Subject: Cassette for 100 mm wafers

We run wet benches and need a carrier cassette that takes 25 silicon wafers (100 mm across, 0.525 mm thick, 32.5 mm flat) through etching, cleaning, rinsing and drying. We would buy 5,000 a year. This is a premium product: purity and life come before price.

The baths are hydrofluoric acid, sulfuric acid with peroxide, ammonia mixtures, and phosphoric acid at 160 °C. The cassette must not contaminate them. Liquid must reach every wafer and drain away without puddles. Wafers stand upright, at least 5 mm above the tank floor whichever way the flat faces.

Our machines follow SEMI E1, which fixes these sizes in mm:
- Envelope without pins: 144.02 long, 125.48 wide, 114.30 high.
- Pockets: pitch 4.7625, span 114.30 ±0.25, first centre 14.55 ±0.25 from the machine end. Beside the seated wafer, floors 102.62 to 104.65 apart and 1.40 to 2.03 wide, depth 7.92 to 11.18. Wafers at least 1.57 below the top.
- Machine end: index bar 5.97 to 6.35 wide, centred 53.98 ±0.25 below the top, set back 1.57 at most. Wafers must lie level when the cassette stands on this end.
- Opening underneath: at least 60.33 wide.
- Top face, for transfer into a second cassette: two pins 2.29 to 2.54 across and up to 3.43 high, two slots 3.05 to 3.30 wide, on 107.29 x 134.52.

Our clip-on handle has a cross bar at each end, 6 mm high, its top 5 mm below the cassette's top, reaching 5.5 mm in. Allow for twice the full weight when lifting. By hand, people squeeze the top edges with up to 25 N, and may lean on one edge with 80 N while the cassette is held in a station. Empty, it should weigh no more than 600 g.

The maker is a plastics moulding shop with a milling machine. It can pay for one tool, can't keep tool steel thinner than 1 mm, and has only a few minutes of hand work for each cassette.

## Design

## What the standard leaves open

SEMI E1 fixes where the wafers, bar, pins and opening lie. I choose how a wafer is carried, how the sides let liquid through, how the frame resists a hand, and what it is made of.

The 25 wafers weigh 240 g, or 2.4 N. With a 530 g cassette the full weight is 0.77 × 9.81 = 7.6 N. I size for more than the brief asks: three times the weight on the handle (22.7 N), a 30 N squeeze and a 100 N lean. For PFA I take yield as 14 MPa at room temperature and allow 0.6 of it, 8.4 MPa.

## Main choices

| Choice | Option | At the brief's limits | Result |
|---|---|---|---|
| Build | One moulding | No joints; one tool | Chosen |
| | Rods between end plates | Every joint is a crevice that carries acid, and needs hand work | Out |
| | Milled from a block | 144 × 125.5 × 114.3 mm of PFA is 4.4 kg; at 600 g finished, 19 t of chips a year | Out |
| Seat slope | 30° | Touches the wafer 50 × sin 30° = 25 mm off the middle, inside the opening's 30.2 mm half-width | Out |
| | 45° | Touches at 35.4 mm | Chosen |
| | 60° | Each contact carries the wafer's whole weight, against 0.71 of it at 45° | Out |
| Sides | Closed | No flow through the pockets from the side | Out |
| | Slotted to the top | A 0.525 mm wafer can slide sideways into its slot | Out |
| | Slots low, floors above | Flow below, a stop at the wafer's widest point | Chosen |

## Where a wafer sits

Two 45° slopes rise from the 61.5 mm opening. A round wafer rests on them with its centre 60.0 mm above the floor, so its top is 3.0 mm below the 113 mm top face and its bottom edge 10 mm up. With the flat on one slope the centre drops 1.5 mm at most before the wafer meets a pocket floor, which leaves 8.5 mm below.

Pocket floors begin at 58 mm, just below the centre even in that dropped position. They are 103.0 mm apart there, so a centred wafer has about 1.5 mm of play a side. Above 70 mm they open to 107.2 mm at the top as a lead-in.

## Keeping 25 wafers apart and wet

Each side has 26 teeth with flanks at 4°. A pocket is 1.5 mm wide at its floor and about 2.9 mm where the tooth noses begin to round, 10 mm further in.

Below the floors the pockets break through the wall as 25 wash slots a side, from about 37 to 58 mm high. Their round lower ends fall outward to drain. An apron, 1.3 mm thick at its lower edge, carries the floors above them. Each foot rail stands on three pads with drain gaps 2.5 mm high between them.

## Lying level on the machine end

The drafted flanks would touch a lying wafer at one point a side, a little off its centre, and it would tip. Each tooth therefore has a narrow undrafted land on the flank that faces away from the bar, 45 mm off the middle. The lands reach about 77 mm up, 17 mm past a seated wafer's centre.

Two posts form the datum face. The index bar sits 0.8 mm behind them, so the trimmed gate on its nose can't touch the platform. The bar is 6.05 mm wide at the nose. Its underside rises at 25° to a 3.9 mm root, which avoids a thick lump where it meets the 3.7 mm web. For the same reason it also rises in the last 5 mm before each post. Ten thin ribs under the bar make up its width in both places, 0.03 mm shy of the nose so that the nose leads.

## Transfer

Pins of 2.5 mm in 3.15 mm slots leave 0.33 mm of play a side. The tooth tops are bevelled 0.35 mm on each flank, more than that play, so a wafer is led across the joint.

## Hands and handle

Flanges 4.5 mm thick run along the top. Gussets on the backs of the teeth tie the lower wall to the solid band under each flange. The web has 5 mm radii at its gussets, where a squeeze bends it.

Four notches, 7.1 mm high and 6.5 mm deep, take the 6 × 5.5 mm handle bars.

## Material and moulding

Hydrofluoric acid dissolves quartz. Polypropylene is near its melting point at 160 °C. Hot ammonia mixtures attack PVDF. PTFE survives the baths but can't be injection moulded. PFA survives them and can be.

| Piece | Count | Material | Process | What it asks of the shape |
|---|---|---|---|---|
| Cassette | 1 | PFA, natural, unfilled | Injection moulding in a single-cavity tool of polished nickel alloy; gate milled off | Pockets open upward, 0.5° draft on flanks and 1° on floors, cored corners, a large gate |

A toothed core draws out through the top. Two side slides shut against it at the backs of the teeth, so that parting line lies outside a centred wafer's edge. Two end slides form the end faces and notches. The thinnest core blades, in the wash slots, are about 1.3 mm.

The gate is a 28 × 4.4 mm fan on the bar's nose, so the datum end packs first. Nothing is bought in.

## From mould to bag

1. Mould, draw the slides, eject and cool on a fixture.
2. Mill off the fan and clear flash from the outside of the wash slots.
3. Gauge pockets, bar and pins from the machine end and top face.
4. Try dummy wafers and a transfer into a master cassette.
5. Wash, rinse, dry and double-bag, with the instructions between the two bags.

## Check against the brief

| Target | Verdict |
|---|---|
| Envelope | Met: 143.4 × 125 × 113 mm without pins |
| Pitch, span, first pocket | Nominal 4.7625, 114.3 and 14.55 mm; to be tested, see shrinkage below |
| Pocket floors and depth | Met beside the wafer's widest point, 58 to 70 mm up: 103.0 to 103.4 mm apart, 1.5 to 1.7 mm wide, 11 mm deep. Missed in the lead-in, which goes past 11.18 mm deep from 77 mm up, 104.65 mm apart from 84 mm and 2.03 mm wide from 97 mm. Closed to 104.65 mm they would leave a wafer 2.3 mm a side, and a 25 N squeeze takes 3.3 × 25 / 30 = 2.8 mm, so I ask the buyer: can the machines take the lead-in, or must the frame be stiffened, and the flanks' draft halved to 0.25°, to do without it? That would keep the pockets to 1.5 + 2 × 52 × tan 0.25° = 1.95 mm at the wafer's top, but the shop must first say whether the core still draws |
| Wafer below top, above floor | Met: 3.0 mm and 8.5 mm at worst |
| Index bar | Met on the nose and the ribs: 6.05 mm wide at the nose over the middle 74 mm, 53.98 mm down, 0.8 mm back. Behind the nose the bar alone would thin to 3.9 mm at the web, and in the last 5 mm before each post to 3 mm. Ribs 1.5 mm thick, 8.8 mm apart, make it 6.02 mm in both places; the outermost end 2 mm short of the posts. Sink has to be tested |
| Opening | Met: 61.5 mm |
| Pins and slots | Pins met: 2.5 mm across above a 0.2 mm root fillet, 3.4 mm high. Slots met: 3.15 mm at the mouth and, after draft, 3.15 − 0.06 = 3.09 mm at the floor. A 3.1 mm mouth would leave 3.04 mm there, 0.01 mm too narrow. The play a side, (3.15 − 2.5) / 2 = 0.33 mm, stays under the teeth's 0.35 mm bevel |
| Level wafers | To be tested |
| Baths, purity, life | PFA suits all of them; extraction to be tested. Life isn't shown: gauge a cassette again after repeated hot baths |
| Flow and draining | No face is cupped upward. The hollows between the bar's ribs drain downward, but can hold up to 2.1 mm of air in a bath. Flow and draining of the whole cassette are to be tested, and rinsing in these hollows |
| Handle | Bars fit cold, with 2 × (6.5 − 5.5) = 2 mm of play in length. In the hottest bath the notches move about 3 × 130.4 / 143.4 = 2.7 mm apart: unless the buyer's handle gives or grows enough, they must be deeper. About 1.5 MPa estimated at three times the weight, to be tested hot |
| 25 N squeeze | Estimated 6.1 MPa at 30 N; to be tested |
| 80 N lean | Stress at 100 N still to be worked out against 8.4 MPa, then to be tested |
| 600 g | Met: 530 g |
| 5,000 a year, one tool, little hand work | One cavity and no joining; cycle and trimming times to be tested |
| Price | Not costed |

Weak spots that stay open:

- **Shrinkage.** The span tolerance is 0.25 / 114.3 = 0.22%. PFA typically shrinks 3 to 5%, so the shop must measure its own figure before the tool is cut oversize, and the pitch can't be corrected afterwards. Sizes called met are as drawn and hang on it too: the pocket floors have only 0.38 / 103 = 0.37% to spare.
- **Squeeze.** At 30 N each flange moves in an estimated 3.3 mm, and just above that the floors start to pinch a passing wafer. For a transfer, or when warm, hold the cassette by its ends. If the buyer's people can't, the frame must be stiffer.
- **Tipping.** Standing free, it tips under 7.6 × 34.2 / 28.3 = 9 N on a flange's outer edge when full, and 0.53 × 9.81 × 34.2 / 28.3 = 6 N when empty, and can splash someone with acid. The instructions packed with each cassette say that, with any wafers in it or wet with acid, it is set down only in a station that holds it. I ask the buyer whether there is one everywhere; if not, the feet must stand wider.
- **Pins.** A side knock of 14 × 1.53 / 2.4 = 9 N, just below the rounded tip, brings a pin to yield. The standard caps its width but allows a shorter pin, so I ask the buyer how short it may be.
- **Slot floors.** Under the transfer slots the flange is only 0.8 mm thick. If it doesn't fill there, the slots must be shallower, but still deeper than a 3.43 mm pin.
- **Heat.** The cassette grows about 3 mm in length in the hottest bath, so indexing and transfer wait until it is cool.
- **Filling.** In a 60 s fill, 247 cm³ shears at about 45/s in the fan but 255/s in the runner's 5 × 4.4 mm neck. Check the first shots for melt fracture; any means a wider neck or a slower fill.

The model below has the lead-in, without a stiffer frame or flanks at 0.25°. The buyer's answers hold up cutting the tool.

design.py (build123d, millimetres) builds the pieces and their assembly, and ends with product, the parts list, where each made piece names the folder of its shop programs. Its other words: bodies: what moves as one, the first standing still; order: each copy with the way it comes from, and how far; carries: the load of its use; yearly: how many are made in a year; spec: the ratings, loads, sizes and flows of such a product.

FILE: design.py
from math import cos, radians, sin, sqrt, tan

from build123d import *


WALL = 4
DRAFT = 0.5
CORNER_R, ROOT_R = 2, 0.8

# Wafer slots to SEMI E1, 100 mm: a wafer rests on the two seats, 3 below the top face
WAFER = 100
POCKETS = 25
PITCH = 25.4 * 3 / 16
FIRST_POCKET = 14.55  # from the bar-end face
FLOOR_X, FLOOR_Z, FLOOR_DRAFT = 103 / 2, 58, 1  # the pocket floors begin just below the wafer's centre
FLOOR_W, POCKET_DEPTH, FLANK_ANGLE = 1.5, 11, 4
LAND_X, LAND_Z, LAND_W = 45, 74, 0.3  # level land that carries each wafer on the bar end
LAND_RAMP, LAND_ANGLE = 25, 30  # its run-out and sides
SPAN = (POCKETS - 1) * PITCH

# Envelope without the pins
WIDTH, LENGTH, HEIGHT = 125, SPAN + 2 * FIRST_POCKET, 113

# H-bar end to SEMI E1
TRACK_X = 61.5 / 2
WEB_Y = SPAN / 2 + 4.78
WEB_H, WEB_TOP_X, WEB_LEG_Y = 25, 30, 60
WEB_T, WEB_R = 3.7, 5
WEB_LEG_T = 2.5  # cored from behind
BAR_Z = HEIGHT - 53.98
BAR_W, BAR_R, BAR_SETBACK = 6.05, 0.6, 0.8  # solid index bar with rounded corners
BAR_RELIEF, BAR_RUN_OUT = 25, 5  # its underside rises to the web and to the posts against sink
BAR_RIBS, BAR_RIB_PITCH, BAR_RIB_T = 10, 8.8, 1.5  # ribs make up its width there
BAR_RIB_W = 6.02  # just shy of the nose, which leads

# Transfer pins and their slots to SEMI E1
PIN_X, PIN_Y = 107.29 / 2, 134.52 / 2
PIN_D, PIN_H, PIN_TIP_R, PIN_ROOT_R = 2.5, 3.4, 1, 0.2
PIN_SLOT_W, PIN_SLOT_DEPTH = 3.15, 3.7

# Side walls, from the floor up: rail, 45 degree seat, row of wash slots, apron, solid band, flange
PADS, PAD_L, PAD_PITCH, PAD_ANGLE, PAD_R = 3, 32, 39, 80, 1
LEG_Z, SEAT_Z, BAND_Z = 2.5, 20, 82.5
CREASE_Z = 16  # parting line along the inside of the rails
SEAT_T, RIDGE_H, RIDGE_T, RIDGE_CREST = 3.5, 3.5, 3, 1
KNEE_X = 50.2  # where the backs of the teeth meet the slope
SILL_X, SILL_R = 48.5, 0.9  # round lower ends of the wash slots
SILL_FALL = 0.3  # they drain outward
APRON_T, APRON_ROOT_T = 1.3, 3  # the floors run on below the band, between the gussets
GUSSET_T, GUSSET_Z = 1.6, 36
TOOTH_TOP_R, NOSE_FLAT = 4, 0.1
TOOTH_BEVEL, TOOTH_BEVEL_H = 0.35, 0.6  # wider than the pins' play, to lead wafers across in a transfer
LEAD_IN_X = 53.6
LEAD_IN_Z = 70  # from here up the floors open faster than a hand's grip bends them in
BAND_X, FLANGE_T = 56.2, 4.5
TAB_X, TAB_T = 60.5, 3

# End walls, and the necks that tie them to the side walls
EDGE_FOOT_X, EDGE_TOP_X, FOOT_R = 49, 51, 3
MOUTH_X = 42.8
SHOULDER_Z = 104
SHOULDER_H, REAR_SHOULDER_X = 1.5, 41.5  # set back from the crests so that the corners don't sink
U_NECK_X, NECK_X = 46, 45.5  # outer faces at the U and bar ends, set in against sink
U_R, U_BOTTOM_Z, ARCH_Z = 40, 46.5, 10
NOTCH_Z, NOTCH_DEPTH = 101, 6.5  # for the cross bars of a carrying handle
NOTCH_H = 7.1

LEAN = tan(radians(DRAFT))
END = LENGTH / 2
BAY = (SPAN + PITCH) / 2
TOOTH_T = PITCH - FLOOR_W
FLOOR_LEAN = tan(radians(FLOOR_DRAFT))
CREST_X, RAIL_X = FLOOR_X - POCKET_DEPTH, TRACK_X + SEAT_T


def seat(x, above=0):
    """Point at x on the slope that carries the wafers, or on a parallel above it."""
    return x, SEAT_Z + x - TRACK_X + above * sqrt(2)


def foot(x, z, above=0, lean=LEAN):
    """Point where the drafted upright face through (x, z) comes down on that slope."""
    return seat(x - (z - seat(x, above)[1]) * lean / (1 - lean), above)


def upright(x, z):
    """Point at z on a face of the well that stands at x where the pocket floors begin."""
    return x + (z - FLOOR_Z) * FLOOR_LEAN, z


def back(z):
    """Point at z on the backs of the teeth; the pockets break through them as wash slots."""
    return FLOOR_X + (z - FLOOR_Z) * (FLOOR_X - KNEE_X) / (FLOOR_Z - KNEE[1]), z


def mouth(z):
    """Point at z on the inner face of a neck."""
    return MOUTH_X + (z - HEIGHT) * LEAN, z


def post(z):
    """Point at z on the inner face of a bar-end post, drafted both ways from the bar."""
    return mouth(BAR_Z)[0] + abs(z - BAR_Z) * LEAN, z


def track(z):
    """Point at z on the side of the opening between the legs."""
    return TRACK_X + (CREASE_Z - z) * LEAN, z


def soffit(x):
    """Point at x on the underside of the flange."""
    return x, HEIGHT - FLANGE_T + (x - EDGE_TOP_X) * LEAN


TOE, KNEE = foot(TRACK_X, CREASE_Z), seat(KNEE_X, -SEAT_T)
BAND_EDGE = (BAND_X, BAND_Z + (BAND_X - back(BAND_Z)[0]) * LEAN)
SIDEWAYS, UPWARD = Plane.YZ.offset(EDGE_TOP_X), Plane.XY.offset(BAR_Z)


def prism(outline, y0, y1, widens=None, rounded=None):
    """An (x, z) outline extruded from y0 to y1. widens: neutral plane of the ends' draft; rounded: (corner, radius)."""
    with BuildPart() as part:
        with BuildSketch(Plane.XZ.offset(-y1)) as section:
            Polygon(*outline, align=None)
            if rounded:
                fillet(section.vertices().sort_by_distance(rounded[0])[0], rounded[1])
        extrude(amount=y1 - y0)
        if widens:
            draft(part.faces().filter_by(Axis.Y), widens, -DRAFT)
    return part.part


def land():
    """Narrow rib on the flank under a wafer's back, run out to a point at the top."""
    half, length = LAND_W / 2 + TOOTH_T / 2 * tan(radians(LAND_ANGLE)), LAND_Z - SEAT_Z
    wide = half + length * LEAN / cos(radians(LAND_ANGLE))
    with BuildPart() as part:
        with BuildSketch(), Locations((LAND_X, LAND_Z)):
            Polygon((-wide, -length), (wide, -length), (half, 0), (0, LAND_RAMP), (-half, 0), align=None)
        extrude(amount=TOOTH_T / 2, taper=LAND_ANGLE)
    return Plane.XZ * part.part


def tooth():
    """One divider between two pockets."""
    s, c = sin(radians(FLANK_ANGLE)), cos(radians(FLANK_ANGLE))
    tilt, drop = radians(FLOOR_DRAFT - DRAFT), FLOOR_Z - SEAT_Z
    waist = Plane((FLOOR_X, 0, FLOOR_Z), x_dir=(cos(tilt), 0, -sin(tilt)), z_dir=(sin(tilt), 0, cos(tilt)))
    apex_x, nose_x = -(TOOTH_T / 2 * c + drop * LEAN) / s, -POCKET_DEPTH - NOSE_FLAT - drop * LEAN
    with BuildPart() as part:
        # Round-nosed upright blade with a bevelled top, which its draft leaves thinner
        with BuildSketch(waist.offset(-drop)) as wedge:
            half = (WALL - apex_x) * s / c
            Polygon((apex_x, 0), (WALL, -half), (WALL, half), align=None)
            fillet(wedge.vertices().sort_by(Axis.X)[0], (nose_x - apex_x) * s / (1 - s))
        extrude(amount=HEIGHT - SEAT_Z + 1, taper=DRAFT)
        top_half = TOOTH_T / 2 - (HEIGHT - FLOOR_Z) * (LEAN + tan(tilt) * s) / c - TOOTH_BEVEL
        for side in (1, -1):
            split(bisect_by=Plane((FLOOR_X, side * top_half, HEIGHT), z_dir=(s / c, -side, -TOOTH_BEVEL / TOOTH_BEVEL_H)))
        add(land())
        # Low ridge down the seat
        x, z = seat(SILL_X - SILL_R)
        with BuildSketch(Plane((x, 0, z), x_dir=(0, 1, 0), z_dir=(1, 0, 1))):
            Polygon((-RIDGE_T / 2, 0), (RIDGE_T / 2, 0), (RIDGE_CREST / 2, RIDGE_H), (-RIDGE_CREST / 2, RIDGE_H), align=None)
        extrude(amount=-z)
        # All trimmed to the wall's profile, rounded at the top
        corner = upright(CREST_X, HEIGHT)
        crest = [foot(TRACK_X, CREASE_Z, RIDGE_H), foot(CREST_X, FLOOR_Z, RIDGE_H, FLOOR_LEAN), corner]
        profile = [TOE, *crest, (BAND_X, HEIGHT), back(FLOOR_Z), KNEE]
        add(prism(profile, -PITCH, PITCH, rounded=(corner, TOOTH_TOP_R)), mode=Mode.INTERSECT)
        # Gusset from its back up to the band
        gusset = [(KNEE_X, GUSSET_Z), BAND_EDGE, (KNEE_X, BAND_Z + WALL)]
        add(prism(gusset, -GUSSET_T / 2, GUSSET_T / 2, -SIDEWAYS))
    return part.part


def flange():
    """Top flange with bevelled corners and a rounded outer edge."""
    with BuildPart() as part:
        with BuildSketch(Plane.XY.offset(HEIGHT)):
            Polygon((0, 0), (WIDTH / 2, 0), (WIDTH / 2, WEB_Y), (BAND_X, END), (0, END), align=None)
            mirror(about=Plane.XZ)
        extrude(amount=-2 * FLANGE_T)
        draft(part.faces().sort_by(Axis.X)[-3:], Plane.XY.offset(HEIGHT - FLANGE_T), DRAFT)
        fillet(part.edges().group_by(Axis.Z)[-1].sort_by(Axis.X)[-1], ROOT_R)
        add(prism([soffit(0), soffit(WIDTH), (WIDTH, HEIGHT), (0, HEIGHT)], -END, END), mode=Mode.INTERSECT)
        split(bisect_by=Plane((MOUTH_X, 0, HEIGHT), z_dir=(1, 0, -LEAN)))
    return part.part


def pads():
    """Feet under a rail; liquid drains between them."""
    with BuildPart() as part:
        with BuildSketch(Plane.YZ) as row:
            with Locations((0, LEG_Z / 2)), GridLocations(PAD_PITCH, 0, PADS, 1):
                Trapezoid(PAD_L, LEG_Z, PAD_ANGLE, rotation=180)
            fillet(row.vertices().group_by(Axis.Y)[0], PAD_R)
        extrude(amount=RAIL_X)
        add(prism([track(0), (RAIL_X - LEG_Z * LEAN, 0), (RAIL_X, LEG_Z), track(LEG_Z)], -END, END), mode=Mode.INTERSECT)
    return part.part


def recess(x):
    """Room outside a neck at the bar end; at the U end it is mirrored."""
    with BuildPart() as part:
        add(prism([(x, 0), (WIDTH, 0), (WIDTH, HEIGHT), (x, HEIGHT)], WEB_Y, END - WALL, SIDEWAYS))
        fillet(part.edges().filter_by(Axis.Z).group_by(Axis.X)[0], ROOT_R)
    return part.part


def notch():
    """Room for a handle's cross bar, across the U end."""
    root = Plane.XZ.offset(END - NOTCH_DEPTH)
    with BuildPart() as part:
        with BuildSketch(root), Locations((0, NOTCH_Z + NOTCH_H / 2)):
            Rectangle(WIDTH, NOTCH_H)
        extrude(amount=2 * NOTCH_DEPTH)
        draft(part.faces().filter_by(Axis.Z), root, -DRAFT)
        fillet(part.edges().filter_by(Axis.X).group_by(Axis.Y)[-1], ROOT_R)
    return part.part


def make_cassette():
    out, top = WIDTH / 2, HEIGHT
    with BuildPart() as body:
        # Right half: the outline of the end walls, with the side wall and a flange tab standing proud of it
        corner = (EDGE_FOOT_X, LEG_Z)
        add(prism([(0, LEG_Z), corner, (EDGE_TOP_X, top), (0, top)], -END, END, rounded=(corner, FOOT_R)))
        side_wall = [seat(MOUTH_X, -SEAT_T), KNEE, back(BAND_Z), BAND_EDGE, (BAND_X, top), mouth(top)]
        add(prism(side_wall, -WEB_Y, WEB_Y, -SIDEWAYS))
        tab = [(FLOOR_X, NOTCH_Z), (TAB_X, NOTCH_Z + (TAB_X - FLOOR_X) * LEAN), (TAB_X, top), (FLOOR_X, top)]
        add(prism(tab, WEB_Y - TAB_T, WEB_Y, -SIDEWAYS))

        # Hollow under the seat, and a recess outside each neck, with which the web's leg is flush
        corner = seat(RAIL_X, -SEAT_T)
        hollow = [(RAIL_X, 0), corner, seat(out, -SEAT_T), (out, 0)]
        add(prism(hollow, WALL - END, WEB_LEG_Y, SIDEWAYS, (corner, CORNER_R)), mode=Mode.SUBTRACT)
        add([recess(NECK_X), recess(U_NECK_X).mirror(Plane.XZ)], mode=Mode.SUBTRACT)
        add(prism([(NECK_X, 0), seat(NECK_X, -SEAT_T), *hollow[2:]], 0, WEB_Y + WEB_T), mode=Mode.SUBTRACT)

        # Wafer well, with a shoulder behind each end tooth, and widened behind the U wall
        well = [(0, top), (0, CREASE_Z), track(CREASE_Z)]
        for x, y0, y1 in ((CREST_X, WALL - END, 0), (REAR_SHOULDER_X, -PITCH, WEB_Y)):
            shoulder = [foot(TRACK_X, CREASE_Z, SHOULDER_H), foot(x, FLOOR_Z, SHOULDER_H, FLOOR_LEAN),
                        upright(x, SHOULDER_Z)]
            add(prism([*well, *shoulder, mouth(SHOULDER_Z), mouth(top)], y0, y1, UPWARD), mode=Mode.SUBTRACT)
        add(prism([*well, TOE, foot(MOUTH_X, top), mouth(top)], WALL - END, -WEB_Y, UPWARD), mode=Mode.SUBTRACT)
        add([flange(), pads()])

        # Apron below the band
        apron = [upright(FLOOR_X + APRON_T, FLOOR_Z + APRON_T * FLOOR_LEAN), upright(FLOOR_X + APRON_ROOT_T, BAND_Z + 1)]
        add(prism([back(FLOOR_Z), *apron, (FLOOR_X, BAND_Z + 1)], -BAY, BAY))

        # One long bay, which the teeth divide into pockets and round-ended wash slots
        sill_z = seat(SILL_X)[1]
        window = [seat(SILL_X), back(sill_z - SILL_FALL), back(FLOOR_Z)]
        lead_in = [upright(FLOOR_X, LEAD_IN_Z), (LEAD_IN_X, top)]
        add(prism([*well, TOE, *window, *lead_in], -BAY, BAY), mode=Mode.SUBTRACT)
        sill = Plane((SILL_X, 0, sill_z), x_dir=(0, 1, 0), z_dir=(window[1][0] - SILL_X, 0, -SILL_FALL))
        with BuildSketch(sill), GridLocations(PITCH, 0, POCKETS, 1):
            Circle(SILL_R)
        extrude(amount=WALL, both=True, mode=Mode.SUBTRACT)
        divider = tooth()
        with GridLocations(0, PITCH, 1, POCKETS + 1):
            add(divider)
        add(prism([(0, SHOULDER_Z), mouth(SHOULDER_Z), mouth(top), (0, top)], -END, -SPAN / 2), mode=Mode.SUBTRACT)

        # Open bottom, with an arch in the U wall and the track opening under the web
        inside = WALL - END + (BAR_Z - CREASE_Z) * LEAN
        downward = -Plane.XY.offset(CREASE_Z)
        add(prism([(0, 0), track(0), track(CREASE_Z), (0, CREASE_Z)], inside, END, downward), mode=Mode.SUBTRACT)
        for z, y in ((ARCH_Z, -END), (BAR_Z - WEB_H / 2, 0)):
            add(prism([(0, 0), track(0), track(z), (0, z)], y, END, rounded=(track(z), ROOT_R)), mode=Mode.SUBTRACT)

        # U cut-out, and the gusseted top edge of the web
        corner = mouth(U_BOTTOM_Z)
        cut_out = [(0, U_BOTTOM_Z), corner, mouth(top), (0, top)]
        add(prism(cut_out, -END, NOTCH_DEPTH - END, rounded=(corner, U_R)), mode=Mode.SUBTRACT)
        corner = (WEB_TOP_X, BAR_Z + WEB_H / 2)
        cut_out = [(0, corner[1]), corner, mouth(NOTCH_Z), mouth(top), (0, top)]
        add(prism(cut_out, WEB_Y, END, -UPWARD, (corner, WEB_R)), mode=Mode.SUBTRACT)

        # The web is set back between the posts, whose end faces are the datum
        post_x, web_back = post(BAR_Z)[0], WEB_Y + WEB_T
        for z, widens in ((top, UPWARD), (0, -UPWARD)):
            add(prism([(0, BAR_Z), post(BAR_Z), post(z), (0, z)], web_back, END + WALL, widens), mode=Mode.SUBTRACT)
        # Its legs are cored from behind where seat, shoulder and neck meet
        coring = [(RAIL_X, 0), foot(RAIL_X, 0), post(seat(post_x)[1]), post(0)]
        add(prism(coring, WEB_LEG_Y + WEB_LEG_T, END, downward), mode=Mode.SUBTRACT)

        # Index bar
        depth = END - BAR_SETBACK - WEB_Y - WEB_T / 2
        with BuildSketch(Plane.YZ) as section, Locations((END - BAR_SETBACK, BAR_Z + BAR_W / 2)):
            low = BAR_R - BAR_W - BAR_R * tan(radians(45 + BAR_RELIEF / 2))
            Polygon((0, 0), (-depth, 0), (-depth, low + depth * tan(radians(BAR_RELIEF))), (0, low), align=None)
            fillet(section.vertices().group_by(Axis.X)[-1], BAR_R)
        extrude(amount=MOUTH_X)
        run_out = [(post_x - 2 * BAR_RUN_OUT, BAR_Z - BAR_W), post(BAR_Z - BAR_W), post(BAR_Z)]
        add(prism(run_out, web_back, END, -UPWARD), mode=Mode.SUBTRACT)

        # Handle notches, and the left half
        add([notch(), notch().mirror(Plane.XZ)], mode=Mode.SUBTRACT)
        mirror(about=Plane.YZ)

        # Ribs under the index bar, drafted downward
        low = BAR_Z + BAR_W / 2 - BAR_RIB_W
        half = BAR_RIB_T / 2 - (BAR_Z - low) * LEAN
        rib = prism([(-half, low), (half, low), (BAR_RIB_T / 2, BAR_Z), (-BAR_RIB_T / 2, BAR_Z)],
                    web_back - 1, END - BAR_SETBACK - BAR_R)
        with GridLocations(BAR_RIB_PITCH, 0, BAR_RIBS, 1):
            add(rib)

        # Pins on the right flange, open slots in the left one
        with BuildSketch(Plane.XY.offset(top)), Locations((PIN_X, -PIN_Y), (PIN_X, PIN_Y)):
            Circle(PIN_D / 2)
        extrude(amount=PIN_H, taper=DRAFT)
        fillet(body.edges().group_by(Axis.Z)[-1], PIN_TIP_R)
        fillet([e for e in body.edges().filter_by_position(Axis.Z, top - 0.1, top + 0.1) if e.is_closed], PIN_ROOT_R)
        with BuildSketch(Plane.XY.offset(top)), Locations((-PIN_X, -END), (-PIN_X, END)):
            SlotCenterToCenter(2 * (END - PIN_Y), PIN_SLOT_W, rotation=90)
        extrude(amount=-PIN_SLOT_DEPTH, taper=DRAFT, mode=Mode.SUBTRACT)
    return body.part


if __name__ == "__main__":
    assembly = Compound(children=[
        Location() * make_cassette(),  # Cassette-1
    ])

product = {
    "name": "PFA wafer cassette, 25 x 100 mm",
    "yearly": 5000,
    # Natural PFA is milky and translucent, with no pigment
    "pieces": {"Cassette": {"folder": "cassette", "material": "PFA", "finish": "#e6e4dc plastic"}},
    "bodies": {"cassette": ["Cassette-1"]},
    "order": [{"put": ["Cassette-1"]}],
    "carries": [{"on": ["Cassette-1"], "newtons": 2.4}],  # 25 silicon wafers
    "spec": {
        "size": [WIDTH, LENGTH, HEIGHT + PIN_H],
        "grams": 530,
        "mates": [["Cassette-1", f"wafer slots {WAFER}"],
                  ["Cassette-1", "SEMI E1 H-bar end", [0, END, BAR_Z], [0, 1, 0]],
                  ["Cassette-1", "SEMI E1 transfer face", [0, 0, HEIGHT], [0, 0, 1]]],
        "loads": [{"on": "Cassette-1", "newtons": 100, "way": [0, 0, -1], "at": [BAND_X, 0, HEIGHT]},  # a hand on a flange
                  *[{"on": "Cassette-1", "newtons": 30, "way": [-side, 0, 0],
                     "at": [side * WIDTH / 2, 0, HEIGHT - FLANGE_T / 2]} for side in (1, -1)]],  # a grip across the flanges
        "wafer": WAFER,
        "wetted": ["Cassette-1"],
        "meets": ["HF", "H2SO4", "H2O2", "H3PO4", "NH4OH", "DI water"],
        "range_c": [20, 180],
    },
}
